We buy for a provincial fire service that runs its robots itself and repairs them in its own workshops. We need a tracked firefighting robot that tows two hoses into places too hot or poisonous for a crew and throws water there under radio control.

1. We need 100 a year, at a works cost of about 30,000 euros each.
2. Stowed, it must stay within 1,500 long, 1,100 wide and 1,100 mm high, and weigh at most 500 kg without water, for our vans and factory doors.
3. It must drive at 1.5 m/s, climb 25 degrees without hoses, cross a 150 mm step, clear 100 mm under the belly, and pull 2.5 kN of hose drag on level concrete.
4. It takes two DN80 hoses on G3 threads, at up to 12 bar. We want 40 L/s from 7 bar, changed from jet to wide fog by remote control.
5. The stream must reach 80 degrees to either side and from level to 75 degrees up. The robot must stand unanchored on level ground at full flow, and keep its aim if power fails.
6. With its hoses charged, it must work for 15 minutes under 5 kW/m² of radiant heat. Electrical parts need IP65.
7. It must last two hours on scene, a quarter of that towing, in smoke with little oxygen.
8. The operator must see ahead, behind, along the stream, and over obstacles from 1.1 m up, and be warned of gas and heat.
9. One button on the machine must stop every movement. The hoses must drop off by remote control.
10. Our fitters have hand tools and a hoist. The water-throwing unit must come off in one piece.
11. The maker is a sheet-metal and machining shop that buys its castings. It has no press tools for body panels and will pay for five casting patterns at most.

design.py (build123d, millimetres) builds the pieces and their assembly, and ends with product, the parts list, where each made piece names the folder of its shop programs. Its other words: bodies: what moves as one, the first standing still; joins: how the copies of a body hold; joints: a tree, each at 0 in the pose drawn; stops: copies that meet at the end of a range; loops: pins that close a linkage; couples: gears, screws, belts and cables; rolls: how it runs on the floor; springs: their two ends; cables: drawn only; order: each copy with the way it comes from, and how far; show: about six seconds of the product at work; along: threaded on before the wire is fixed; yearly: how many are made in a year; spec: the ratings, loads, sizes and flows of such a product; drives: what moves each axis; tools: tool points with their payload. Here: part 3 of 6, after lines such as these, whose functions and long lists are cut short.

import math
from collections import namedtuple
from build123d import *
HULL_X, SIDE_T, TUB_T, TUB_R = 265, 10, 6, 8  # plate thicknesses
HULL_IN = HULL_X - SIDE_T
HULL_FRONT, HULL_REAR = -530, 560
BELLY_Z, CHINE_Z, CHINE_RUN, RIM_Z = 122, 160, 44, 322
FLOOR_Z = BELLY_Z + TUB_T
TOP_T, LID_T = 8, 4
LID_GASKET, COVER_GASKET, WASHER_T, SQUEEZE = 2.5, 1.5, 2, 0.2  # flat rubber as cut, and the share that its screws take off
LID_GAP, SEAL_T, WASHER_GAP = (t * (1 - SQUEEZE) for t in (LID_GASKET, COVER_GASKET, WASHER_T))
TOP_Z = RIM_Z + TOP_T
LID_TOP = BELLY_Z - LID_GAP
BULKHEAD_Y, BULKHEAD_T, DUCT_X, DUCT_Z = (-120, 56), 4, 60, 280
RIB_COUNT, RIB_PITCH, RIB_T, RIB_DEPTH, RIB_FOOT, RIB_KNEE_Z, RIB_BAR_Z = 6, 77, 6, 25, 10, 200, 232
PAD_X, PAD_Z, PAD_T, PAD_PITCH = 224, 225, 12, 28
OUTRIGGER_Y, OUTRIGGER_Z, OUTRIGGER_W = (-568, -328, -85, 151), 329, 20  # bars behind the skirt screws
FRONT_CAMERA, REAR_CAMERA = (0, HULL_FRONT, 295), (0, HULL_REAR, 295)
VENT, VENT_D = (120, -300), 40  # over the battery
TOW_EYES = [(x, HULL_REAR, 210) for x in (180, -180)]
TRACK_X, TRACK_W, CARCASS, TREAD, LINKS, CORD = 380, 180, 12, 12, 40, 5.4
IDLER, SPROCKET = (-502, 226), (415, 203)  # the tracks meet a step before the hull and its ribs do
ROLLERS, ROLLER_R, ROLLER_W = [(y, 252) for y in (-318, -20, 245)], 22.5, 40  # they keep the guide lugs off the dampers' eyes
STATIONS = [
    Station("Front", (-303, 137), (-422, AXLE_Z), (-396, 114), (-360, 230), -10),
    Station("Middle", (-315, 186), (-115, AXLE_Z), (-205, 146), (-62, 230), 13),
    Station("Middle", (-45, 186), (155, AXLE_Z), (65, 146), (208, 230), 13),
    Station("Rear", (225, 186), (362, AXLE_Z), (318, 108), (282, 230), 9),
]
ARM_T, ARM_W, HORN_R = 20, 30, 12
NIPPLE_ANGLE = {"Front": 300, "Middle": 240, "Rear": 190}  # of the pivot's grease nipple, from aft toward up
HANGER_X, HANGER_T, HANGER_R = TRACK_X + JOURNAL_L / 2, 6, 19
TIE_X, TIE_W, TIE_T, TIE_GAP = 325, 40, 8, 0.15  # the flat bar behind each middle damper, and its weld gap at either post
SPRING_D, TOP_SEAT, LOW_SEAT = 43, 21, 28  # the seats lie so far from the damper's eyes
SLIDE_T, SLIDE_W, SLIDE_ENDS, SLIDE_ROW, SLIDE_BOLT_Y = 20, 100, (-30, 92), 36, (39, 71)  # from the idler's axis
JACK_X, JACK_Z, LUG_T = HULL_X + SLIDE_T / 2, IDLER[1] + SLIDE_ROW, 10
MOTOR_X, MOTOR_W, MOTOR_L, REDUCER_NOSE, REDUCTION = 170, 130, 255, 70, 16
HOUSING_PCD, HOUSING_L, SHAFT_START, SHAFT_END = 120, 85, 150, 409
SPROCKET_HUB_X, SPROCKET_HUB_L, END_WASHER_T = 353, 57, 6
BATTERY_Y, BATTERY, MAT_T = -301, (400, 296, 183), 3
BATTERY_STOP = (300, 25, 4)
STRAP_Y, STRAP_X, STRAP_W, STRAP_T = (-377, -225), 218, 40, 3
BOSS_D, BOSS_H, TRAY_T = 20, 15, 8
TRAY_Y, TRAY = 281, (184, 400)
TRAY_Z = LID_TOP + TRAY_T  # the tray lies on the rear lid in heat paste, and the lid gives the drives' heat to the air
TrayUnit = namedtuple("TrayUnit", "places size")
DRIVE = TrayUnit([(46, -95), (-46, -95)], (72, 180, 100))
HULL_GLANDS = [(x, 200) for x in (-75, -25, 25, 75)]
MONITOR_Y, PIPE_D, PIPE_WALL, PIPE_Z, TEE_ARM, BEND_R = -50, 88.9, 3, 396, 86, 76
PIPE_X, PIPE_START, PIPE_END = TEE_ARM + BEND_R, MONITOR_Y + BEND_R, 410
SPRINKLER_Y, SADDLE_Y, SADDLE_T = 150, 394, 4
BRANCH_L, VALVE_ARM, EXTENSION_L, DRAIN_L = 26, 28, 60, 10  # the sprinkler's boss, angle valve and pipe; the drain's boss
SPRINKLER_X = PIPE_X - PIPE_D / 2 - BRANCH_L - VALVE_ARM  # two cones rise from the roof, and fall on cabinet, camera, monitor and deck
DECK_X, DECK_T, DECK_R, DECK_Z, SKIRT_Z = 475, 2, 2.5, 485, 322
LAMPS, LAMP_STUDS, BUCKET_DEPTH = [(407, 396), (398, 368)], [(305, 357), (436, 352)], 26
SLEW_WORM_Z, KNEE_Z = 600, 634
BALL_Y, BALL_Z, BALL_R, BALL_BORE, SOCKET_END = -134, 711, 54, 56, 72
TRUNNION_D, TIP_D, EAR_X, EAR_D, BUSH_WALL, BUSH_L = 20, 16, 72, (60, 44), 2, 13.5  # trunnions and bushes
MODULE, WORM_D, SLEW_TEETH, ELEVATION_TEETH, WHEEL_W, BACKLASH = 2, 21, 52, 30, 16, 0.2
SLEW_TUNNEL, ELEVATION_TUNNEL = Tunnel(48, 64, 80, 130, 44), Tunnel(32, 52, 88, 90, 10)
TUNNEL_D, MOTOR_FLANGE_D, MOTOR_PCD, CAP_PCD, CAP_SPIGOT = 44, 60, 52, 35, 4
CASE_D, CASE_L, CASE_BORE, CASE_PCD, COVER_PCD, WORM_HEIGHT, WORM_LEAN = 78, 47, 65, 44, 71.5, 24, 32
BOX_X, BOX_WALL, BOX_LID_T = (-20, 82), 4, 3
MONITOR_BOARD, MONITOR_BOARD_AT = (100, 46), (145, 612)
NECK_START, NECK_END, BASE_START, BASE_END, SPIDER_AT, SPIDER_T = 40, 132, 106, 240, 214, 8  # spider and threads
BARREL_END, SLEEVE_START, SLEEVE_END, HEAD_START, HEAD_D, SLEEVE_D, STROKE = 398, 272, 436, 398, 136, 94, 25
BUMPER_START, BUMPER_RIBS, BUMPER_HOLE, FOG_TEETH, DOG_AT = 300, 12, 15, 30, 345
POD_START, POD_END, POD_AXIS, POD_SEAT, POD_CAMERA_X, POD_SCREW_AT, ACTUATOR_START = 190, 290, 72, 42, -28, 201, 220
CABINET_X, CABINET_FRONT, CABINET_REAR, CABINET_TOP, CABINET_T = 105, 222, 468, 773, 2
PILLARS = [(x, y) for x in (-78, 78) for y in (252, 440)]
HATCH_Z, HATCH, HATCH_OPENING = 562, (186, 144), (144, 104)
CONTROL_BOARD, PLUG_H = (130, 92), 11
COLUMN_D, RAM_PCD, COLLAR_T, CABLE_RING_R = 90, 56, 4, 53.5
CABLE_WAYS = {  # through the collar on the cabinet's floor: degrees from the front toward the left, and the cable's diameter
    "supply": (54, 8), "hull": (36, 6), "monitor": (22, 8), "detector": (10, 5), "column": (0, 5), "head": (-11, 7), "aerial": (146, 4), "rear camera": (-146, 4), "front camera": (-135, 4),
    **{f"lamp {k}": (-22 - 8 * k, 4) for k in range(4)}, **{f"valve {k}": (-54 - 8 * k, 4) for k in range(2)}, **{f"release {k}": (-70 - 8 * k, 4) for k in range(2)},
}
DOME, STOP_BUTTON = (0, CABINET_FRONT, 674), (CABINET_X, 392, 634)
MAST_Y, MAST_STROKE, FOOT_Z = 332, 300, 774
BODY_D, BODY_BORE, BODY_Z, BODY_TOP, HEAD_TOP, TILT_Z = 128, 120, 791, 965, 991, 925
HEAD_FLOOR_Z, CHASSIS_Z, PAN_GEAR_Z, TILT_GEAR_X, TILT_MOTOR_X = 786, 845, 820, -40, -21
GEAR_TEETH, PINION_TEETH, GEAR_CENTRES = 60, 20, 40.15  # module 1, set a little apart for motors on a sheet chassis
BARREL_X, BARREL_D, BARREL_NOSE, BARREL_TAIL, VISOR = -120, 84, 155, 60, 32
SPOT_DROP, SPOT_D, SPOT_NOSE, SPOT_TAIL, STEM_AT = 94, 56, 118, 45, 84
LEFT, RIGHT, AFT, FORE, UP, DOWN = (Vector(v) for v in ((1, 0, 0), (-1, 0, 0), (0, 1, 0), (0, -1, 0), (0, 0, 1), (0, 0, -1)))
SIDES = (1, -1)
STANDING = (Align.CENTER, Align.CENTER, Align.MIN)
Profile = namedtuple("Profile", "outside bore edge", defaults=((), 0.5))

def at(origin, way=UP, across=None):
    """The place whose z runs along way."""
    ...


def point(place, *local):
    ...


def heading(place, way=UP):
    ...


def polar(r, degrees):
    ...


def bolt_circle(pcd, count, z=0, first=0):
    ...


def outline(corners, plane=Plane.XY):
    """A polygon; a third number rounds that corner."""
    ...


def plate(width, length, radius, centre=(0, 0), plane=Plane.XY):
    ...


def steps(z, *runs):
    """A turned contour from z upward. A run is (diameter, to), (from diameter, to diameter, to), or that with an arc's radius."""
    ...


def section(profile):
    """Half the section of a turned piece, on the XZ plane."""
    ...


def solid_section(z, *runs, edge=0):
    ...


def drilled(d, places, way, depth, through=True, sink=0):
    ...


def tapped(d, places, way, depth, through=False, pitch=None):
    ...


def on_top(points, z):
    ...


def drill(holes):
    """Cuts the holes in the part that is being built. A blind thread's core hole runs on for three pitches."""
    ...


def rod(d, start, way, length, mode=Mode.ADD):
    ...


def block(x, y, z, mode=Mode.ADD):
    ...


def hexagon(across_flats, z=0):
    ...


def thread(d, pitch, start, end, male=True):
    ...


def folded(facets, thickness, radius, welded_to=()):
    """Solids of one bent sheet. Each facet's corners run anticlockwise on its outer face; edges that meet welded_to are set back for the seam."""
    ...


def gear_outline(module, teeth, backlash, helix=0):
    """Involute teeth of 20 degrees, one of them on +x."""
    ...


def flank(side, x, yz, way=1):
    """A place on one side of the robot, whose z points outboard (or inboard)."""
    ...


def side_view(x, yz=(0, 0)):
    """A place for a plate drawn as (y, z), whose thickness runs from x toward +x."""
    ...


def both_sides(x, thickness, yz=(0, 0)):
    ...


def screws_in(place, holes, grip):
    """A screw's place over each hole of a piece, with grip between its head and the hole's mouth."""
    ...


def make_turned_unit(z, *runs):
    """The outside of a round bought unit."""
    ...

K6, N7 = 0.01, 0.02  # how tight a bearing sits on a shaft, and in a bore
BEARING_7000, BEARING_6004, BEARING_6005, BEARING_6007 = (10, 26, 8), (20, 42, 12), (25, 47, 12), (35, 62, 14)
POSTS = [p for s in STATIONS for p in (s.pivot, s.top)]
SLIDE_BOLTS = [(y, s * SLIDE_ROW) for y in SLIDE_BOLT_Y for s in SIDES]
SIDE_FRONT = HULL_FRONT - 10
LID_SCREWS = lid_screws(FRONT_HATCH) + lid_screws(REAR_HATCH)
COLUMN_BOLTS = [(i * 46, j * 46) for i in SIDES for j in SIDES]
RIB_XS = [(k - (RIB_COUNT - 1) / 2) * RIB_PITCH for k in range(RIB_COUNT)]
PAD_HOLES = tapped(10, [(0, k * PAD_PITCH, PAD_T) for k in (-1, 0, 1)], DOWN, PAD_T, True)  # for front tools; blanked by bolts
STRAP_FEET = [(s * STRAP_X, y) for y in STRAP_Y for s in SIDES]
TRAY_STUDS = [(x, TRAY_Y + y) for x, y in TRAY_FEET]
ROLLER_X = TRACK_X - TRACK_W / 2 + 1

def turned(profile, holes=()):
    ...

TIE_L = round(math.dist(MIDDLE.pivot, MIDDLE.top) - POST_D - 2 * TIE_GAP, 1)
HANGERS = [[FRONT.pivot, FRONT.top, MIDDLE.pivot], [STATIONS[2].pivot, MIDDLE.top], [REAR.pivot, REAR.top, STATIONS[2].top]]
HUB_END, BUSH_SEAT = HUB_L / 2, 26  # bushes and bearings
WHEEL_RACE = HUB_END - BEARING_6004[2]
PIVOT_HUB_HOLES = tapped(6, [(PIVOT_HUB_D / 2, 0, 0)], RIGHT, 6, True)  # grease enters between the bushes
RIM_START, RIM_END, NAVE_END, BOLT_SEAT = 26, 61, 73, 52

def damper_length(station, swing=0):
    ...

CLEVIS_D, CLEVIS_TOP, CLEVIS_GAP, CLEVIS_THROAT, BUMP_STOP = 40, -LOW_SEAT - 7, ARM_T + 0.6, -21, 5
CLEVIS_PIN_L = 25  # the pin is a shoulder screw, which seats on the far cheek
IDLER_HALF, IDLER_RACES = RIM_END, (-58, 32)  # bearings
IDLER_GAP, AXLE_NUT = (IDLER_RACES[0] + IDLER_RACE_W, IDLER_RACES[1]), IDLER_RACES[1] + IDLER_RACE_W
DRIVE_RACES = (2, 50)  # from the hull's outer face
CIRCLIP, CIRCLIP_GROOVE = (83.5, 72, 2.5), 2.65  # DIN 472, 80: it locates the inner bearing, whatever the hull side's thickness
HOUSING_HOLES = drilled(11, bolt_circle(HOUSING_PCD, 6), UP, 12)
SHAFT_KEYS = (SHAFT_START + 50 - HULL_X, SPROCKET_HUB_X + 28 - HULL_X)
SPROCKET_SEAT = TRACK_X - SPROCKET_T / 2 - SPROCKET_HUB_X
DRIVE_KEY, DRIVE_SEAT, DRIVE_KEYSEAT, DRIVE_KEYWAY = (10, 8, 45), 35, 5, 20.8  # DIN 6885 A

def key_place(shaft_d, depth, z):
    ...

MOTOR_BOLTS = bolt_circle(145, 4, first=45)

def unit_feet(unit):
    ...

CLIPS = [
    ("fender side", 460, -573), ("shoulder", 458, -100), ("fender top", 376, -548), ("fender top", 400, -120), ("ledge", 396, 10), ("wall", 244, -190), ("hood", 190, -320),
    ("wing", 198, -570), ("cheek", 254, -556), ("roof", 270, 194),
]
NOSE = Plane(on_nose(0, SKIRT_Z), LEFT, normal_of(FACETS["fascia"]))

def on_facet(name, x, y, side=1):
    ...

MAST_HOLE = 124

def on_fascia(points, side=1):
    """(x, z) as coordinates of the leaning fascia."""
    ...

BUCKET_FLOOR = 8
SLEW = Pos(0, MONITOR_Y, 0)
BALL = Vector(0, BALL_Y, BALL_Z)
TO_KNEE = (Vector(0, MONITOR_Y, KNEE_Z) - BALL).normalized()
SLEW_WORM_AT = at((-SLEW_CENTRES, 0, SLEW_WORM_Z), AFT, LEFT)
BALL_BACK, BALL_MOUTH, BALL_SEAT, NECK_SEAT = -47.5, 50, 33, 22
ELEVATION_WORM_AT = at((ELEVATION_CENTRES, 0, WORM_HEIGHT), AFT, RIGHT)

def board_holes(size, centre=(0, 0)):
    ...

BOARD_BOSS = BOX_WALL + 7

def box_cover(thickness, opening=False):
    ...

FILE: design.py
def make_box_lid():
    return box_cover(BOX_LID_T)


def make_box_gasket():
    return box_cover(COVER_GASKET, opening=True)


BOARD_T = 1.6


def bare_board(size):
    with BuildPart() as board:
        extrude(plate(*size, 2), BOARD_T)
        drill(drilled(3.2, on_top(board_holes(size), BOARD_T), DOWN, BOARD_T))
    return board.part


def make_monitor_board():
    return bare_board(MONITOR_BOARD)


def make_control_board():
    return bare_board(CONTROL_BOARD)


# ---------------------------------------------------------------- nozzle: z runs with the water, y is up

BARREL_START, SLEEVE_BORE = SPIDER_AT + SPIDER_T, 80
NECK_TAIL = NECK_SEAT + WASHER_GAP
# The base is screwed on until the pod stands on top, and the ring locks it there; an O-ring seals on the neck's pilot at any depth
NECK_RING_L, NECK_THREAD_END, PILOT_D, PILOT_GROOVE = 7, 118, 62, (126, 128.65)
NECK = Profile(
    steps(NECK_TAIL, (64, NECK_START - 3.15), (61.6, NECK_START), (74, NECK_START + 4), (74, 64, 64), (64, NECK_THREAD_END), (PILOT_D - 0.1, NECK_END - 2), (PILOT_D - 0.1, 60, NECK_END)),
    steps(NECK_TAIL, (BALL_BORE, NECK_END)))
NECK_THREADS = [thread(64, 1.5, NECK_TAIL, NECK_START - 3.15), thread(64, 1.5, NECK_THREAD_END, BASE_START - NECK_RING_L - 5)]
NECK_RING, NECK_RING_THREAD = Profile(steps(0, (76, NECK_RING_L)), steps(0, (64.4, 1), (64, NECK_RING_L))), thread(64, 1.5, NECK_RING_L, 1, male=False)
NECK_RING_HOLES = [h for p in bolt_circle(76, 3, NECK_RING_L / 2, 30) for h in drilled(4, [p], (-p.X, -p.Y), 3, False)]  # for a pin spanner
NOZZLE_BASE = Profile(
    steps(BASE_START, (72, 88, 130, 50), (88, BASE_END)),
    steps(
        BASE_START, (64, NECK_THREAD_END + 2), (64.4, NECK_THREAD_END + 4.65), (PILOT_D, PILOT_GROOVE[0]), (PILOT_D + 3.1, PILOT_GROOVE[1]), (PILOT_D, NECK_END + 3), (BALL_BORE, 206),
        (BALL_BORE, 64, SPIDER_AT), (72, BARREL_START - 1), (76.4, BARREL_START + 3), (76, BASE_END)))
BASE_THREADS = [thread(64, 1.5, BASE_START, NECK_THREAD_END + 2, male=False), thread(76, 1.5, BASE_END, BARREL_START + 3, male=False)]
BASE_HOLES = tapped(5, [(s * 9, POD_SEAT, POD_SCREW_AT) for s in SIDES], FORE, 8)
POD_FOOT = (POD_START, POD_START + 22)
DOG_GROOVE = (DOG_AT - STROKE - 3, DOG_AT + 3)  # runs all round, so that the dog finds it wherever the barrel's thread tightens
SLEEVE_GLAND = (358, 362)  # its O-ring slides in grease, squeezed by an eighth
BARREL = Profile(
    steps(
        BARREL_START, (76, BASE_END - 3.15), (73.6, BASE_END + WASHER_GAP), (88, SLEEVE_START - STROKE), (SLEEVE_BORE - 0.1, DOG_GROOVE[0]), (73, DOG_GROOVE[1]),
        (SLEEVE_BORE - 0.1, SLEEVE_GLAND[0]), (74.8, SLEEVE_GLAND[1]), (SLEEVE_BORE - 0.1, BARREL_END)),
    steps(BARREL_START, (64, BARREL_END - 3), (64, 74, BARREL_END)))
BARREL_THREAD = thread(76, 1.5, BARREL_START, BASE_END - 3.15)
SLEEVE_THROAT = SLEEVE_BORE + 0.4  # just clear of the barrel's nose, so that the water has next to no step to push on
SLEEVE = Profile(
    steps(SLEEVE_START, (SLEEVE_D, HEAD_START), (HEAD_D - 6, HEAD_D, HEAD_START + 8), (HEAD_D, SLEEVE_END)),
    steps(SLEEVE_START, (SLEEVE_BORE, BARREL_END - 2), (SLEEVE_BORE, SLEEVE_THROAT, BARREL_END), (SLEEVE_THROAT, 424), (SLEEVE_THROAT, 124, SLEEVE_END)), 1.5)
DOG_SEAT = SLEEVE_D / 2 - 0.7
SLEEVE_HOLES = drilled(14.25, [(0, SLEEVE_D / 2, DOG_AT)], FORE, SLEEVE_D / 2 - DOG_SEAT, False) + tapped(6, [(0, DOG_SEAT, DOG_AT)], FORE, 7, True)
FOG_SLOT = (47, 61, 5, 12)  # from radius, to radius, width, depth, the gaps end round
BAFFLE_AT = 379
BAFFLE_STEM = Profile(steps(SPIDER_AT - 14, (10, BARREL_START), (16, BAFFLE_AT), (7.8, BAFFLE_AT + 3.15), (10, BAFFLE_AT + 16)), (), 1)
STEM_THREADS = [thread(10, 1.5, SPIDER_AT - 14, SPIDER_AT + 3), thread(10, 1.5, BAFFLE_AT + 16, BAFFLE_AT + 3.15)]
BAFFLE = Profile(steps(BAFFLE_AT, (16, 42, 395), (42, 68, 402.8), (68, 408), (68, 40, 412)))
BAFFLE_HOLES = tapped(10, [(0, 0, BAFFLE_AT)], UP, 20)
DOG_POST_L = POD_AXIS - 5 - DOG_SEAT
DOG_POST = Profile(steps(0, (14, DOG_POST_L)), steps(0, (6.5, DOG_POST_L)))
ACTUATOR_D, ACTUATOR_L, POD_CAMERA_D, POD_CAMERA_L = 28, 88, 22, 50
POD_TOP, POD_UNDER, POD_SIDES, POD_RADII, POD_FOOT_X = POD_AXIS + 18, POD_AXIS - 17, (-44, 20), (2, 6), 16
ACTUATOR_HOLES = tapped(4, [(0, s * 9, 0) for s in SIDES], UP, 8)
POD_HOLES = (
    drilled(ACTUATOR_D, [(0, POD_AXIS, POD_END)], DOWN, POD_END - ACTUATOR_START, False)
    + drilled(POD_CAMERA_D, [(POD_CAMERA_X, POD_AXIS, POD_END)], DOWN, POD_CAMERA_L, False)
    + drilled(6, [(0, POD_AXIS, POD_START)], UP, ACTUATOR_START - POD_START)
    + drilled(4.5, [h.at + Vector(0, POD_AXIS, POD_START) for h in ACTUATOR_HOLES], UP, ACTUATOR_START - POD_START)
    + drilled(6, [(POD_CAMERA_X, POD_AXIS, POD_START)], UP, POD_END - POD_CAMERA_L - POD_START)
    + drilled(5.5, [(s * 9, POD_TOP, POD_SCREW_AT) for s in SIDES], FORE, POD_TOP - POD_SEAT)
    + drilled(9.5, [(s * 9, POD_TOP, POD_SCREW_AT) for s in SIDES], FORE, POD_TOP - POD_SEAT - 34, False)
)
POD_SET_SCREW = tapped(5, [(POD_SIDES[0], POD_AXIS, 265)], LEFT, 6, True)  # holds the camera


def make_neck():
    return turned(NECK)


def make_neck_ring():
    return turned(NECK_RING, NECK_RING_HOLES)


def make_nozzle_base():
    with BuildPart() as base:
        revolve(section(NOZZLE_BASE), Axis.Z)
        block((-20, 20), (POD_SEAT, 50), (POD_FOOT[0] - 1, POD_FOOT[1] + 1), Mode.SUBTRACT)
        drill(BASE_HOLES)
    return base.part


def make_spider():
    with BuildPart() as spider:
        with BuildSketch():
            Circle(35.9)
            Circle(30, mode=Mode.SUBTRACT)
            Circle(11)
            with PolarLocations(20, 3, 90):
                Rectangle(24, 7)
            Circle(5.1, mode=Mode.SUBTRACT)
        extrude(amount=SPIDER_T)
    return spider.part


def make_barrel():
    return turned(BARREL)


def make_baffle_stem():
    return turned(BAFFLE_STEM)


def make_baffle():
    return turned(BAFFLE, BAFFLE_HOLES)


def make_spray_sleeve():
    inner, outer, width, depth = FOG_SLOT
    with BuildPart() as sleeve:
        revolve(section(SLEEVE), Axis.Z)
        with BuildSketch(Plane.XY.offset(SLEEVE_END)):
            with PolarLocations((inner + outer) / 2, FOG_TEETH):
                SlotCenterToCenter(outer - inner, width)
        extrude(amount=-depth, mode=Mode.SUBTRACT)
        drill(SLEEVE_HOLES)
    return sleeve.part


def bumper_skin():
    with BuildPart() as skin:
        revolve(solid_section(BUMPER_START, (SLEEVE_D + 4, SLEEVE_D + 10, 350), (SLEEVE_D + 10, 116, HEAD_START)), Axis.Z)
        for k in range(BUMPER_RIBS):
            plane = Plane((0, 0, 0), polar(1, 360 * (k + 0.5) / BUMPER_RIBS), -polar(1, 360 * (k + 0.5) / BUMPER_RIBS + 90))
            extrude(outline([(40, BUMPER_START + 4), (51, BUMPER_START + 4), (56, 350), (61, HEAD_START), (40, HEAD_START)], plane), 4, both=True)
    return skin.part


def make_bumper():
    with BuildPart() as bumper:
        add(bumper_skin())
        rod(SLEEVE_D + 0.1, (0, 0, BUMPER_START), UP, HEAD_START - BUMPER_START, Mode.SUBTRACT)
        rod(BUMPER_HOLE, (0, 0, DOG_AT), AFT, 70, Mode.SUBTRACT)
    return bumper.part


def make_dog_post():
    return turned(DOG_POST)


def pod_outline():
    return outline([(POD_SIDES[0], POD_UNDER, POD_RADII[0]), (POD_SIDES[1], POD_UNDER, POD_RADII[0]), (POD_SIDES[1], POD_TOP, POD_RADII[1]), (POD_SIDES[0], POD_TOP, POD_RADII[1])], Plane.XY.offset(POD_START))


def make_nozzle_pod():
    with BuildPart() as pod:
        extrude(pod_outline(), POD_END - POD_START)
        side = outline([(POD_UNDER, POD_START), (POD_TOP, POD_START, POD_RADII[1]), (POD_TOP, POD_END, POD_RADII[1]), (POD_UNDER, POD_END)], Plane.YZ)
        extrude(side, 50, both=True, mode=Mode.INTERSECT)
        block((-POD_FOOT_X, POD_FOOT_X), (POD_SEAT, POD_UNDER), POD_FOOT)
        drill(POD_HOLES + POD_SET_SCREW)
    return pod.part


def make_actuator_case():
    return turned(Profile(steps(0, (ACTUATOR_D - 0.05, ACTUATOR_L - 6), (ACTUATOR_D - 0.05, 20, ACTUATOR_L)), steps(0, (0, 30), (12.1, ACTUATOR_L)), 0), ACTUATOR_HOLES)


def make_actuator_rod():
    eye = DOG_AT - ACTUATOR_START
    with BuildPart() as part:
        rod(12, (0, 0, 30 + STROKE + 1), UP, eye - 30 - STROKE - 7)
        rod(22, (0, -5, eye), AFT, 10)
        rod(6.2, (0, -8, eye), AFT, 16, Mode.SUBTRACT)
        for s in SIDES:
            block((-12, 12), sorted((s * 5, s * 8)), (eye - 11, eye + 11), Mode.SUBTRACT)
    return part.part


# ---------------------------------------------------------------- cabinet and mast

CABINET_IN, CABINET_FLOOR_T, DOOR_OPENING = CABINET_X - CABINET_T, 4, (162, 256)  # rear door
CABINET_MID, CABINET_L = (CABINET_FRONT + CABINET_REAR) / 2, CABINET_REAR - CABINET_FRONT
DOOR_Z, DOOR = (DECK_Z + CABINET_TOP) / 2, (2 * CABINET_X - 8, CABINET_TOP - DECK_Z - 4)
DOOR_SCREWS = [(s * (CABINET_X - 15), k * 120) for s in SIDES for k in (-1, 0, 1)]
HATCH_SCREWS = [(i * (HATCH[0] / 2 - 9), j * (HATCH[1] / 2 - 9)) for i in SIDES for j in SIDES]
HATCH_AT = at((0, CABINET_FRONT - SEAL_T, HATCH_Z), FORE)
DOOR_AT = at((0, CABINET_REAR + SEAL_T, DOOR_Z), AFT, RIGHT)
RADIO_Y, RADIO = 50, TrayUnit([(0, 0)], (90, 110, 34))


CABINET_CORNERS = [(-CABINET_X, CABINET_REAR), (CABINET_X, CABINET_REAR), (CABINET_X, CABINET_FRONT), (-CABINET_X, CABINET_FRONT)]
WALLS = [[Vector(*a, DECK_Z), Vector(*a, CABINET_TOP), Vector(*b, CABINET_TOP), Vector(*b, DECK_Z)] for a, b in zip(CABINET_CORNERS, CABINET_CORNERS[1:] + CABINET_CORNERS)]


def cabinet_half(walls, place, opening, screws, holes=()):
    """Two walls in one bend; the other half meets it corner to corner."""
    with BuildPart() as half:
        add(folded(walls, CABINET_T, 2, WALLS))
        extrude(plate(*opening, 4, plane=Plane(place)), -CABINET_T - SEAL_T, mode=Mode.SUBTRACT)
        drill(drilled(5.4, [point(place, *p, -SEAL_T) for p in screws], -heading(place), CABINET_T) + list(holes))
    return half.part


def make_cabinet_front():
    return cabinet_half(WALLS[1:3], HATCH_AT, HATCH_OPENING, HATCH_SCREWS, drilled(20.5, [DOME], AFT, CABINET_T) + drilled(22.5, [STOP_BUTTON], RIGHT, CABINET_T))


def make_cabinet_back():
    return cabinet_half([WALLS[3], WALLS[0]], DOOR_AT, DOOR_OPENING, DOOR_SCREWS)


def cabinet_end(thickness, bore, holes=()):
    with BuildPart() as end:
        extrude(plate(2 * CABINET_IN - 0.2, CABINET_L - 2 * CABINET_T - 0.2, 2.5, (0, CABINET_MID)), thickness)
        drill(drilled(bore, [(0, MAST_Y, thickness)], DOWN, thickness) + list(holes))
    return end.part


def make_cabinet_floor():
    return cabinet_end(CABINET_FLOOR_T, MAST_HOLE, drilled(9, on_top(PILLARS, CABINET_FLOOR_T), DOWN, CABINET_FLOOR_T))


def make_cabinet_top():
    return cabinet_end(CABINET_T, COLUMN_D + 3)


def cable_way(name):
    return polar(CABLE_RING_R, CABLE_WAYS[name][0] - 90)


def collar(d, holes=()):
    """Rubber that is stretched over the mast column and closes the cabinet round it."""
    with BuildPart() as part:
        Cylinder(d / 2, COLLAR_T, align=STANDING)
        drill(drilled(COLUMN_D - 2, [(0, 0, 0)], UP, COLLAR_T) + list(holes))
    return part.part


def make_top_collar():
    return collar(120)


def make_cable_collar():
    return collar(148, [hole for name, (_, d) in CABLE_WAYS.items() for hole in drilled(d, [cable_way(name)], UP, COLLAR_T)])


def cover_plate(size, thickness, screws, holes=(), opening=None):
    with BuildPart() as cover:
        extrude(plate(*size, 4), thickness)
        if opening:
            extrude(plate(*opening, 4), thickness, mode=Mode.SUBTRACT)
        drill(drilled(4.5, on_top(screws, thickness), DOWN, thickness) + list(holes))
    return cover.part


RADIO_FEET = [(x, y + RADIO_Y) for x, y in unit_feet(RADIO)]


def make_cabinet_hatch():
    return cover_plate(HATCH, CABINET_T, HATCH_SCREWS, drilled(4.2, on_top(board_holes(CONTROL_BOARD), CABINET_T), DOWN, CABINET_T))


def make_hatch_gasket():
    return cover_plate(HATCH, COVER_GASKET, HATCH_SCREWS, opening=HATCH_OPENING)


def make_cabinet_door():
    return cover_plate(DOOR, CABINET_T, DOOR_SCREWS, drilled(5, on_top(RADIO_FEET, CABINET_T), DOWN, CABINET_T))


def make_door_gasket():
    return cover_plate(DOOR, COVER_GASKET, DOOR_SCREWS, opening=DOOR_OPENING)


PILLAR_L, PILLAR_FLATS = DECK_Z - DECK_T - TOP_Z, 19
PILLAR_HOLES = tapped(8, [(0, 0, 0)], UP, 18) + tapped(8, [(0, 0, PILLAR_L)], DOWN, 18)


def make_pillar():
    with BuildPart() as pillar:
        extrude(hexagon(PILLAR_FLATS), PILLAR_L)
        drill(PILLAR_HOLES)
    return pillar.part


def make_stop_button():
    return make_turned_unit(-40, (20, -12), (22, 0), (46, 2), (30, 14), (24, 20), (40, 28), (40, 24, 32))


COLUMN_H = FOOT_Z - TOP_Z
COLUMN_TOP_HOLES = tapped(6, bolt_circle(RAM_PCD, 4, COLUMN_H, 45), DOWN, 10)
RAM_FOOT = COLUMN_H - 80 - MAST_STROKE


def make_column_case():
    with BuildPart() as case:
        extrude(plate(116, 116, 8), 8)
        revolve(section(Profile(steps(8, (COLUMN_D, COLUMN_H - 2)), steps(8, (60, RAM_FOOT), (82, COLUMN_H - 40), (74.2, COLUMN_H - 2)), 0)), Axis.Z)
        rod(16, (0, 0, 30), FORE, 50, Mode.SUBTRACT)
        drill(drilled(9, on_top(COLUMN_BOLTS, 8), DOWN, 8))
    return case.part


def make_column_ram():
    with BuildPart() as ram:
        revolve(section(Profile(steps(RAM_FOOT, (81.8, RAM_FOOT + 40), (74, COLUMN_H)), steps(RAM_FOOT, (60, COLUMN_H - 15), (30, COLUMN_H)), 0)), Axis.Z)
        drill(COLUMN_TOP_HOLES)
    return ram.part


# ---------------------------------------------------------------- camera head: heights above ground on the mast's axis

PAN_RACES, PAN_SEAL = (HEAD_FLOOR_Z + 7, PAN_GEAR_Z - BEARING_6005[2]), (32, 47, 6)
HEAD_FOOT_TOP = PAN_GEAR_Z + 21
FOOT_D, FOOT_PCD, MAST_PLATE_T, FOOT_PILOT = 150, 140, 6, 30  # the foot's screws stand outside the head, so that it comes off the mast whole
FOOT_SEAT, FOOT_TOP = FOOT_Z + MAST_PLATE_T, HEAD_FLOOR_Z - 1
FOOT_SCREWS = bolt_circle(FOOT_PCD, 6, first=30)
MAST_PLATE_HOLES = drilled(6.6, bolt_circle(RAM_PCD, 4, MAST_PLATE_T, 45), DOWN, MAST_PLATE_T, sink=13.5) + tapped(4, on_top(FOOT_SCREWS, MAST_PLATE_T), DOWN, MAST_PLATE_T, True)

HEAD_FOOT = Profile(
    steps(FOOT_Z - 2, (FOOT_PILOT - 0.1, FOOT_SEAT), (FOOT_D, FOOT_TOP), (PAN_SEAL[0], PAN_RACES[0]), (25 + K6, PAN_GEAR_Z), (24.98, HEAD_FOOT_TOP)), steps(FOOT_Z - 2, (12.5, HEAD_FOOT_TOP)))
HEAD_FOOT_HOLES = drilled(4.5, on_top(FOOT_SCREWS, FOOT_TOP), DOWN, FOOT_TOP - FOOT_SEAT)
HEAD_DECK_Z = BODY_Z + 16
HEAD_FLOOR = Profile(
    steps(HEAD_FLOOR_Z, (BODY_D, BODY_Z), (BODY_BORE - 0.1, BODY_Z + 10), (BODY_BORE - 3.1, BODY_Z + 12.65), (BODY_BORE - 0.1, HEAD_DECK_Z), (56, PAN_GEAR_Z)),
    steps(HEAD_FLOOR_Z, (47 - N7, PAN_RACES[0] + 12), (42, PAN_RACES[1]), (47 - N7, PAN_GEAR_Z)))
CHASSIS_FEET = [(44, 16), (44, -16), (8, -48)]
BODY_SCREWS = [polar(1, 45 + 90 * k) for k in range(4)]
HEAD_FLOOR_HOLES = tapped(4, on_top(CHASSIS_FEET, HEAD_DECK_Z), DOWN, 10) + [h for way in BODY_SCREWS for h in tapped(4, [way * (BODY_BORE / 2) + UP * (BODY_Z + 5)], -way, 8)]
HEAD_BODY = Profile(steps(BODY_Z, (BODY_D, BODY_TOP)), steps(BODY_Z, (BODY_BORE, BODY_TOP - 15), (122.4, BODY_TOP - 11), (122, BODY_TOP)))
HEAD_BODY_THREAD = thread(122, 1.5, BODY_TOP, BODY_TOP - 11, male=False)
HEAD_BODY_HOLES = [h for way in BODY_SCREWS for h in drilled(4.5, [way * (BODY_D / 2) + UP * (BODY_Z + 5)], -way, 5)]
TILT_HOUSING_D, TILT_HOLE = 46, 46.2
HEAD_CAP = Profile(steps(BODY_TOP - 10, (122, BODY_TOP - 1.65), (119.6, BODY_TOP + WASHER_GAP), (BODY_D + 7, HEAD_TOP)), steps(BODY_TOP - 10, (104, HEAD_TOP - 4), (0, HEAD_TOP)), 1)
HEAD_CAP_THREAD = thread(122, 1.5, BODY_TOP - 10, BODY_TOP - 1.65)
TILT_RACES, TILT_HOUSING_L = (0, 17), 32  # outward from the tilt gear
TILT_HOUSING = Profile(steps(0, (TILT_HOUSING_D, TILT_HOUSING_L)), steps(0, (37 - N7, 7), (34, TILT_RACES[1]), (37 - N7, TILT_HOUSING_L)))
TILT_SHAFT_END = TILT_GEAR_X - BARREL_X - BARREL_D / 2 + 5
TILT_SHAFT = Profile(steps(-21, (24.98, 0), (25, TILT_RACES[1] + 7), (28, TILT_SHAFT_END)), steps(-21, (12, TILT_SHAFT_END)))
GEAR_FACE, PINION_FACE, HEAD_BACKLASH = (3, 11), (16, 26), 0.1
HEAD_GEAR = Profile(steps(0, (28, GEAR_FACE[0]), (GEAR_TEETH + 2, GEAR_FACE[1]), (40, 21)), steps(0, (25, 21)))
GEAR_SCREW_Z, DIMPLE = 16, (5.2, 1.5)  # the set screw's tip enters a pocket in the shaft
HEAD_GEAR_HOLES = tapped(5, [(20, 0, GEAR_SCREW_Z)], RIGHT, 8.5, True)
PAN_DIMPLE = drilled(DIMPLE[0], [(12.5, 0, PAN_GEAR_Z + GEAR_SCREW_Z)], RIGHT, DIMPLE[1], False)
TILT_DIMPLE = drilled(DIMPLE[0], [(0, -12.5, -GEAR_SCREW_Z)], AFT, DIMPLE[1], False)
PINION = Profile(steps(6, (17, PINION_FACE[0]), (PINION_TEETH + 2, PINION_FACE[1])), steps(6, (6, PINION_FACE[1])), 0.3)  # from the motor's face
PINION_HOLES = tapped(4, [(8.5, 0, 11)], RIGHT, 6.5, True)
CHASSIS_T, STEPPER_BOLTS = 3, bolt_circle(28, 4, first=45)
STEPPER_HOLES = tapped(3, STEPPER_BOLTS, DOWN, 7)
STEPPER_L, BRAKE_D, BRAKE_L = 62, 26, 14  # the brake on the rotor's tail holds the camera without power
PAN_MOTOR_AT = at((0, GEAR_CENTRES, CHASSIS_Z + CHASSIS_T), DOWN)
TILT_MOTOR_AT = at((TILT_MOTOR_X, 0, TILT_Z - GEAR_CENTRES), RIGHT)
TILT_PINION_AT = at((0, 0, TILT_MOTOR_X - TILT_GEAR_X + (sum(PINION_FACE) - sum(GEAR_FACE)) / 2), DOWN)  # on its motor, teeth first


def make_mast_plate():
    with BuildPart() as part:
        Cylinder(FOOT_D / 2, MAST_PLATE_T, align=STANDING)
        Hole(FOOT_PILOT / 2)
        drill(MAST_PLATE_HOLES)
    return part.part


def make_head_foot():
    return turned(HEAD_FOOT, HEAD_FOOT_HOLES + PAN_DIMPLE)


def make_head_floor():
    return turned(HEAD_FLOOR, HEAD_FLOOR_HOLES)


def make_head_body():
    with BuildPart() as body:
        revolve(section(HEAD_BODY), Axis.Z)
        rod(TILT_HOLE, (0, 0, TILT_Z), RIGHT, BODY_D, Mode.SUBTRACT)
        drill(HEAD_BODY_HOLES)
    return body.part


def make_head_cap():
    return turned(HEAD_CAP)


def make_tilt_housing():
    return turned(TILT_HOUSING)


def make_tilt_shaft():
    return turned(TILT_SHAFT, TILT_DIMPLE)


def spur_gear(blank, teeth, face, holes):
    with BuildPart() as gear:
        revolve(section(blank), Axis.Z)
        extrude(Plane.XY.offset(face[0]) * (plate(80, 80, 1) - gear_outline(1, teeth, HEAD_BACKLASH)), face[1] - face[0], mode=Mode.SUBTRACT)
        drill(holes)
    return gear.part


def make_head_gear():
    return spur_gear(HEAD_GEAR, GEAR_TEETH, GEAR_FACE, HEAD_GEAR_HOLES)


def make_head_pinion():
    return spur_gear(PINION, PINION_TEETH, PINION_FACE, PINION_HOLES)


def make_head_chassis():
    """A shelf for the pan motor, with a tab folded up for the tilt motor."""
    x, z = TILT_MOTOR_X - CHASSIS_T, CHASSIS_Z
    tab = [[Vector(x, -20, z), Vector(x, 18, z), Vector(20, 18, z), Vector(20, -20, z)], [Vector(x, -20, z), Vector(x, -20, TILT_Z - 22), Vector(x, 18, TILT_Z - 22), Vector(x, 18, z)]]
    with BuildPart() as chassis:
        add(folded(tab, CHASSIS_T, 3))
        extrude(outline([(x + 9, 18), (x + 9, 21), (-18, 21, 2), (-18, 55, 6), (18, 55, 6), (51, 23, 4), (51, -23, 4), (14, -56, 4), (x + 9, -56, 4)], Plane.XY.offset(z)), CHASSIS_T)
        drill(drilled(4.5, on_top(CHASSIS_FEET, z), UP, CHASSIS_T) + drilled(12, [(6, 0, z)], UP, CHASSIS_T))
        for motor in (PAN_MOTOR_AT, TILT_MOTOR_AT):
            drill(drilled(18.2, [motor.position], heading(motor), CHASSIS_T) + drilled(3.4, [point(motor, *p) for p in STEPPER_BOLTS], heading(motor), CHASSIS_T))
    return chassis.part


CHASSIS_POST_L = CHASSIS_Z - HEAD_DECK_Z
CHASSIS_POST_HOLES = tapped(4, [(0, 0, CHASSIS_POST_L)], DOWN, 9)


def make_chassis_post():
    with BuildPart() as post:
        extrude(hexagon(7), CHASSIS_POST_L)
        rod(4, (0, 0, 0), DOWN, 8)
        drill(CHASSIS_POST_HOLES)
    return post.part


def make_stepper_case():
    with BuildPart() as case:
        revolve(solid_section(-STEPPER_L - BRAKE_L, (BRAKE_D, -STEPPER_L), (36, 0), (18, 2)), Axis.Z)
        revolve(solid_section(-20, (6.1, -16), (12, -8), (6.1, 2)), Axis.Z, mode=Mode.SUBTRACT)
        drill(STEPPER_HOLES)
    return case.part


def make_stepper_shaft():
    with BuildPart() as shaft:
        revolve(solid_section(-19, (6, -15.9), (11.5, -8.1), (6, 25)), Axis.Z)
        block((2.5, 3), (-3, 3), (5, 25), Mode.SUBTRACT)  # flat for the set screw
    return shaft.part


def make_slip_ring_case():
    return turned(Profile(steps(-20, (12.45, 0), (20, 2)), steps(-20, (0, -16), (6.1, 2)), 0))


# Camera and lamp: z runs forward from the tilt axis, y is up.
CAMERA_BORE = BARREL_D - 8
SEAL_LAND, RING_GROOVE = 3, 2.65  # each bezel has an O-ring in its thread's relief, under a plain land of the bore
CAP_L, CAP_GLAND, CAP_SCREW_AT = 13, 8, 4  # the rear cap slides in with the camera on it, and three screws hold it level
CAP_SCREWS = (LEFT, RIGHT, FORE)
CAMERA_BARREL = Profile(
    steps(-BARREL_TAIL, (BARREL_D, BARREL_NOSE)),
    steps(
        -BARREL_TAIL, (78.8, CAP_GLAND - 1 - BARREL_TAIL), (78.8, 78, CAP_GLAND - BARREL_TAIL), (78, CAP_L + 1 - BARREL_TAIL), (CAMERA_BORE, BARREL_NOSE - 18), (78.4, BARREL_NOSE - 14),
        (78, BARREL_NOSE - SEAL_LAND), (78.8, BARREL_NOSE)))
CAMERA_BARREL_THREADS = [thread(78, 1.5, BARREL_NOSE - SEAL_LAND, BARREL_NOSE - 14, male=False)]
CAP_SCREW_HOLES = [h for way in CAP_SCREWS for h in drilled(3.4, [way * BARREL_D / 2 + UP * (CAP_SCREW_AT - BARREL_TAIL)], -way, 3)]
CAMERA_BARREL_HOLES = drilled(28.25, [(BARREL_D / 2, 0, 0)], RIGHT, 9) + drilled(12.2, [(0, -BARREL_D / 2, STEM_AT)], AFT, 6) + CAP_SCREW_HOLES
BEZEL = Profile(steps(-13, (78, -RING_GROOVE), (75.6, 0), (BARREL_D, 12)), steps(-13, (70.2, 3), (62, 7), (62, 76, 12)))
BARREL_CAP = Profile(steps(-CAP_L, (77.9, -CAP_GLAND - RING_GROOVE), (75, -CAP_GLAND), (77.9, 1.5 - CAP_GLAND), (78.7, 0), (BARREL_D, 6)))
BARREL_END_THREAD = thread(78, 1.5, -13, -RING_GROOVE)
BARREL_CAP_HOLES = drilled(4.5, bolt_circle(30, 2, 6), DOWN, CAP_L + 6)
BARREL_CAP_THREADS = [h for way in CAP_SCREWS for h in tapped(3, [way * -78.7 / 2 + DOWN * CAP_SCREW_AT], way, 7)]
CAMERA_HOLES = tapped(4, bolt_circle(30, 2), UP, 10)
SPOT_BODY = Profile(steps(SPOT_TAIL, (SPOT_D - 10, SPOT_D, SPOT_TAIL + 6, 7), (SPOT_D, SPOT_NOSE)), steps(SPOT_TAIL, (0, SPOT_TAIL + 8), (48, SPOT_NOSE - 14), (50.4, SPOT_NOSE - 10), (50, SPOT_NOSE - SEAL_LAND), (50.8, SPOT_NOSE)))
SPOT_BODY_THREAD = thread(50, 1.5, SPOT_NOSE - SEAL_LAND, SPOT_NOSE - 10, male=False)
SPOT_BODY_HOLES = drilled(12.2, [(0, SPOT_D / 2, STEM_AT)], FORE, 6)
SPOT_BEZEL = Profile(steps(-10, (50, -RING_GROOVE), (47.6, 0), (SPOT_D + 2, 6)), steps(-10, (42.2, 3), (38, 6)))
SPOT_BEZEL_THREAD = thread(50, 1.5, -10, -RING_GROOVE)
STEM_L = SPOT_DROP - (BARREL_D + SPOT_D) / 2
STEM_ENDS = (-4, STEM_L + 4)
SPOT_STEM = Profile(steps(STEM_ENDS[0], (12, 0), (18, STEM_L), (12, STEM_ENDS[1])), steps(STEM_ENDS[0], (6, STEM_ENDS[1])))
SHIELD_T, SHIELD_R, SHIELD_ARC, SHIELD_ENDS = 1, BARREL_D / 2 + 0.1, 130, (8 - BARREL_TAIL, BARREL_NOSE + VISOR)


def make_camera_barrel():
    return turned(CAMERA_BARREL, CAMERA_BARREL_HOLES)


def make_camera_bezel():
    return turned(BEZEL)


def make_barrel_cap():
    return turned(BARREL_CAP, BARREL_CAP_HOLES + BARREL_CAP_THREADS)


def make_camera():
    with BuildPart() as camera:
        extrude(plate(46, 50, 6), 110)
        revolve(solid_section(110, (48, 160), (56, BARREL_NOSE + BARREL_TAIL - 22)), Axis.Z)
        drill(CAMERA_HOLES)
    return camera.part


def make_spot_body():
    return turned(SPOT_BODY, SPOT_BODY_HOLES)


def make_spot_bezel():
    return turned(SPOT_BEZEL)


def make_spot_stem():
    return turned(SPOT_STEM)


def make_sun_shield():
    (start, end), inner, outer = SHIELD_ENDS, SHIELD_R, SHIELD_R + SHIELD_T
    with BuildPart() as shield:
        revolve(outline([(inner, start), (outer, start), (outer, end), (inner, end)], Plane.XZ.rotated((0, 0, 90 - SHIELD_ARC / 2))), Axis.Z, SHIELD_ARC)
    return shield.part


# ---------------------------------------------------------------- where the copies stand

HERE = Location()
LEGS = [(s, station) for s in SIDES for station in STATIONS]


def shifted(places, *distances):
    return [p * Pos(0, 0, z) for p in places for z in distances]


def squeezed(places, thickness):
    """Flat rubber is drawn as cut, sunk equally into both faces of its gap."""
    return shifted(places, -thickness * SQUEEZE / 2)


def of_kind(kind, place):
    return [place(s, station) for s, station in LEGS if station.kind == kind]


def arm_place(side, station):
    return side_view(side * TRACK_X - ARM_T / 2, station.pivot)


def damper_place(side, station):
    return at((side * TRACK_X, *station.top), Vector(0, *station.eye) - Vector(0, *station.top), LEFT * side)


def tie_place(side, station):
    pivot, top = (Vector(side * TIE_X, *p) for p in (station.pivot, station.top))
    return at((pivot + top) / 2, top - pivot, LEFT * side) * Pos(0, 0, -TIE_L / 2)


def on_tray(points):
    return [Pos(x, TRAY_Y + y, TRAY_Z) for x, y in points]


PADS = [at((s * PAD_X, HULL_FRONT, PAD_Z), FORE) for s in SIDES]
WHEELS = [flank(s, TRACK_X, station.wheel, way) for s, station in LEGS for way in SIDES]
PIVOTS = [at((s * TRACK_X, *station.pivot), LEFT * s, AFT.rotate(Axis.X, NIPPLE_ANGLE[station.kind])) for s, station in LEGS]
CLEVISES = [damper_place(s, station) * Pos(0, 0, damper_length(station)) for s, station in LEGS]
ROLLER_PLACES = [flank(s, ROLLER_X, p) for s in SIDES for p in ROLLERS]
IDLERS = [flank(s, TRACK_X, IDLER) for s in SIDES]
SLIDE_WASHERS = [flank(s, HULL_X + SLIDE_T, (IDLER[0] + y, IDLER[1] + z)) for s in SIDES for y, z in SLIDE_BOLTS]  # they bridge the slots
OUTPUTS = [flank(s, HULL_X, SPROCKET) for s in SIDES]
HOUSING_BOLTS = [p * Pos(h.at + UP * h.depth) for p in OUTPUTS for h in HOUSING_HOLES]
MOTORS = [at((s * MOTOR_X, SPROCKET[0] - REDUCER_NOSE, SPROCKET[1]), AFT, RIGHT) for s in SIDES]
PIPES = [at((s * PIPE_X, PIPE_START, PIPE_Z), AFT, LEFT * s) for s in SIDES]
BRANCHES = [at((s * (PIPE_X - PIPE_D / 2), SPRINKLER_Y, PIPE_Z), RIGHT * s, UP) for s in SIDES]
SPRINKLERS = [Pos(s * SPRINKLER_X, SPRINKLER_Y, PIPE_Z + VALVE_ARM) for s in SIDES]
DRAINS = [at((s * PIPE_X, SPRINKLER_Y, PIPE_Z - PIPE_D / 2), DOWN) for s in SIDES]
CLIP_PLACES = [on_facet(*clip, s) for s in SIDES for clip in CLIPS]
BEHIND_FASCIA = NOSE.location * Pos(0, 0, -DECK_T)
HEADLAMPS = [BEHIND_FASCIA * Pos(*p, BUCKET_FLOOR - BUCKET_DEPTH) for s in SIDES for p in on_fascia(LAMPS, s)]
BUCKET_STUDS = [NOSE.location * at((*p, 0), DOWN) for s in SIDES for p in on_fascia(LAMP_STUDS, s)]
NOZZLE, SOCKET, TRUNNION = at(BALL, FORE), at(BALL, TO_KNEE, LEFT), at(BALL, LEFT, UP)
CASE = at(BALL + LEFT * EAR_X, LEFT, AFT) * Rot(0, 0, -WORM_LEAN)
COVER = CASE * Pos(0, 0, CASE_L)
SLEW_WHEEL_AT, ELEVATION_WHEEL_AT = SLEW * Pos(0, 0, SLEW_WORM_Z), at(BALL + LEFT * (EAR_X + WORM_HEIGHT), RIGHT, UP)
TUNNELS = [SLEW * SLEW_WORM_AT, CASE * ELEVATION_WORM_AT]
WORMS = [TUNNELS[0], TUNNELS[1] * Rot(0, 0, -(90 + WORM_LEAN) * ELEVATION_TEETH)]


def at_tunnels(distance, places=TUNNELS):
    return [p * Pos(0, 0, distance(t)) for p, t in zip(places, (SLEW_TUNNEL, ELEVATION_TUNNEL))]


WORM_BEARINGS = at_tunnels(lambda t: -t.span) + at_tunnels(lambda t: t.span - BEARING_7000[2])
WORM_CAPS = at_tunnels(lambda t: t.span + CAP_SPIGOT)
JUNCTION = side_view(BOX_X[0], (MONITOR_Y, 0))
MONITOR_PCB, CONTROL_PCB = JUNCTION * Pos(*MONITOR_BOARD_AT, BOARD_BOSS), HATCH_AT * at((0, 0, CABINET_T - 16), DOWN, RIGHT)
CABINET_SCREWS = [HATCH_AT * Pos(*p) for p in HATCH_SCREWS] + [DOOR_AT * Pos(*p) for p in DOOR_SCREWS]
RADIO_STUDS = [DOOR_AT * at((*p, CABINET_T), DOWN) for p in RADIO_FEET]
HEAD = Pos(0, MAST_Y, 0)
TILT, CAMERA = HEAD * at((TILT_GEAR_X, 0, TILT_Z), RIGHT), HEAD * at((BARREL_X, 0, TILT_Z), FORE)
SPOT, BARREL_REAR = CAMERA * Pos(0, -SPOT_DROP, 0), CAMERA * at((0, 0, -BARREL_TAIL), DOWN)
HEAD_GEARS = [HEAD * Pos(0, 0, PAN_GEAR_Z), HEAD * at((TILT_GEAR_X, 0, TILT_Z), LEFT, UP)]
STEPPERS = [HEAD * PAN_MOTOR_AT, HEAD * TILT_MOTOR_AT]
STEPPER_SHAFTS = [p * Rot(0, 0, 180 / PINION_TEETH) for p in STEPPERS]
PINIONS = [STEPPER_SHAFTS[0], STEPPER_SHAFTS[1] * TILT_PINION_AT]

PLACES = {
    # Hull
    "Hull tub": [HERE],
    "Hull side": both_sides(HULL_IN, SIDE_T),
    "Hull top": [Pos(0, 0, RIM_Z)],
    "Bulkhead": [at((0, y, FLOOR_Z), FORE) for y in BULKHEAD_Y],
    "Front rib": [side_view(x - RIB_T / 2, (HULL_FRONT, 0)) for x in RIB_XS],
    "Rib bar": [Pos(0, HULL_FRONT, RIB_BAR_Z - RIB_T / 2)],
    "Front pad": PADS,
    "Pad bolt": [q for p in PADS for q in screws_in(p, PAD_HOLES, 0)],
    "Outrigger": [flank(s, HULL_X, (y, OUTRIGGER_Z)) for s in SIDES for y in OUTRIGGER_Y],
    "Floor boss": [Pos(x, y, LID_TOP) for x, y in STRAP_FEET],
    "Jack lug": [at((s * JACK_X, SIDE_FRONT, JACK_Z), FORE, LEFT * s) for s in SIDES],
    "Front gasket": squeezed([Pos(0, 0, LID_TOP)], LID_GASKET),
    "Rear gasket": squeezed([Pos(0, 0, LID_TOP)], LID_GASKET),
    "Front lid": [Pos(0, 0, LID_TOP - LID_T)],
    "Rear lid": [Pos(0, 0, LID_TOP - LID_T)],
    "Lid screw": [at((x, y, LID_TOP - LID_T), DOWN) for x, y in LID_SCREWS],
    "Duct grommet": [at((s * DUCT_X, y, DUCT_Z), FORE) for y in BULKHEAD_Y for s in SIDES],
    "Hull gland": [Pos(x, y, TOP_Z) for x, y in HULL_GLANDS],
    "Hull vent": [Pos(*VENT, TOP_Z)],
    "Vent nut": [at((*VENT, RIM_Z), DOWN)],
    "Tow eye": [at(p, AFT) for p in TOW_EYES],
    "Tow eye nut": [at(Vector(p) + FORE * TUB_T, FORE) for p in TOW_EYES],
    "Hull camera": [at(FRONT_CAMERA, FORE), at(REAR_CAMERA, AFT)],
    # Suspension
    "Post": [flank(s, HULL_X, p) for s in SIDES for p in POSTS],
    "Middle post tie": of_kind("Middle", tie_place),
    "Front hanger": both_sides(HANGER_X, HANGER_T, HANGERS[0][0]),
    "Middle hanger": both_sides(HANGER_X, HANGER_T, HANGERS[1][0]),
    "Rear hanger": both_sides(HANGER_X, HANGER_T, HANGERS[2][0]),
    "Hanger screw": [flank(s, HANGER_X + HANGER_T, p) for s in SIDES for p in POSTS],
    "Front arm": of_kind("Front", arm_place),
    "Middle arm": of_kind("Middle", arm_place),
    "Rear arm": of_kind("Rear", arm_place),
    "Pivot hub": PIVOTS,
    "Pivot bush": [flank(s, TRACK_X, st.pivot, way) * Pos(0, 0, HUB_END) for s, st in LEGS for way in SIDES],
    "Grease nipple": [q for p in PIVOTS for q in screws_in(p, PIVOT_HUB_HOLES, 0)],
    "Wheel hub": WHEELS[::2],
    "Wheel outer ring": shifted(WHEELS, WHEEL_RACE),
    "Wheel inner ring": shifted(WHEELS, WHEEL_RACE),
    "Road wheel": WHEELS,
    "Tyre": WHEELS,
    "Wheel bolt": shifted(WHEELS[::2], BOLT_SEAT),
    "Wheel nut": shifted(WHEELS[1::2], BOLT_SEAT),
    "Hub cap": shifted(WHEELS[::2], NAVE_END),
    "Front damper": of_kind("Front", damper_place),
    "Front damper rod": of_kind("Front", damper_place),
    "Middle damper": of_kind("Middle", damper_place),
    "Middle damper rod": of_kind("Middle", damper_place),
    "Rear damper": of_kind("Rear", damper_place),
    "Rear damper rod": of_kind("Rear", damper_place),
    "Front spring": shifted(of_kind("Front", damper_place), TOP_SEAT),
    "Middle spring": shifted(of_kind("Middle", damper_place), TOP_SEAT),
    "Rear spring": shifted(of_kind("Rear", damper_place), TOP_SEAT),
    "Damper clevis": CLEVISES,
    "Clevis pin": [p * at((CLEVIS_PIN_L - CLEVIS_GAP / 2, 0, 0), LEFT) for p in CLEVISES],
    "Roller post": [flank(s, HULL_X, p) for s in SIDES for p in ROLLERS],
    "Top roller": ROLLER_PLACES,
    "Roller washer": shifted(ROLLER_PLACES, ROLLER_W + 0.2),
    "Roller screw": shifted(ROLLER_PLACES, ROLLER_W + 2.2),
    "Idler slide": both_sides(HULL_X, SLIDE_T, IDLER),
    "Idler axle": IDLERS,
    "Slide washer": SLIDE_WASHERS,
    "Slide bolt": shifted(SLIDE_WASHERS, 2),
    "Jack screw": [at((s * JACK_X, SIDE_FRONT - LUG_T, JACK_Z), FORE) for s in SIDES],
    "Idler": IDLERS,
    "Idler outer ring": shifted(IDLERS, *IDLER_RACES),
    "Idler inner ring": shifted(IDLERS, *IDLER_RACES),
    "Idler spacer": IDLERS,
    "Idler nut": shifted(IDLERS, AXLE_NUT),
    "Idler cap": shifted(IDLERS, IDLER_HALF),
    "Track": [side_view(s * TRACK_X) for s in SIDES],
    # Track drives and power
    "Output housing": OUTPUTS,
    "Housing O-ring": shifted(OUTPUTS, 1.15),
    "Housing washer": HOUSING_BOLTS,
    "Housing screw": shifted(HOUSING_BOLTS, 1.5),
    "Output shaft": OUTPUTS,
    "Output outer ring": shifted(OUTPUTS, *DRIVE_RACES),
    "Output inner ring": shifted(OUTPUTS, *DRIVE_RACES),
    "Output circlip": shifted(OUTPUTS, DRIVE_RACES[0] - CIRCLIP[2]),
    "Output seal": shifted(OUTPUTS, HOUSING_L - 10),
    "Drive key": [p * key_place(DRIVE_SEAT, DRIVE_KEYSEAT, z) for p in OUTPUTS for z in SHAFT_KEYS],
    "Sprocket hub": shifted(OUTPUTS, SPROCKET_HUB_X - HULL_X),
    "Sprocket": shifted(OUTPUTS, SPROCKET_HUB_X - HULL_X + SPROCKET_SEAT),
    "End washer": shifted(OUTPUTS, SPROCKET_HUB_X - HULL_X + SPROCKET_HUB_L),
    "End bolt": shifted(OUTPUTS, SPROCKET_HUB_X - HULL_X + SPROCKET_HUB_L + END_WASHER_T),
    "Reducer case": shifted(OUTPUTS, -SIDE_T),
    "Reducer output": shifted(OUTPUTS, -SIDE_T),
    "Reducer input": MOTORS,
    "Track motor": MOTORS,
    "Track rotor": MOTORS,
    "Motor screw": [p * at(q + DOWN * 12, DOWN) for p in MOTORS for q in MOTOR_BOLTS],
    "Battery stop": [at((0, BATTERY_Y + s * (BATTERY[1] / 2 + 0.5), LID_TOP + BATTERY_STOP[1] / 2), AFT * s) for s in SIDES],
    "Battery mat": [Pos(0, BATTERY_Y, LID_TOP)],
    "Battery": [Pos(0, BATTERY_Y, LID_TOP + MAT_T)],
    "Battery strap": [Pos(0, y, 0) * Rot(0, 0, 90) for y in STRAP_Y],
    "Strap screw": [Pos(x, y, LID_TOP + BOSS_H + STRAP_T) for x, y in STRAP_FEET],
    "Tray": [Pos(0, TRAY_Y, TRAY_Z - TRAY_T)],
    "Tray stud": [Pos(x, y, LID_TOP - LID_T) for x, y in TRAY_STUDS],
    "Tray nut": [Pos(x, y, TRAY_Z) for x, y in TRAY_STUDS],
    "Servo drive": on_tray(DRIVE.places),
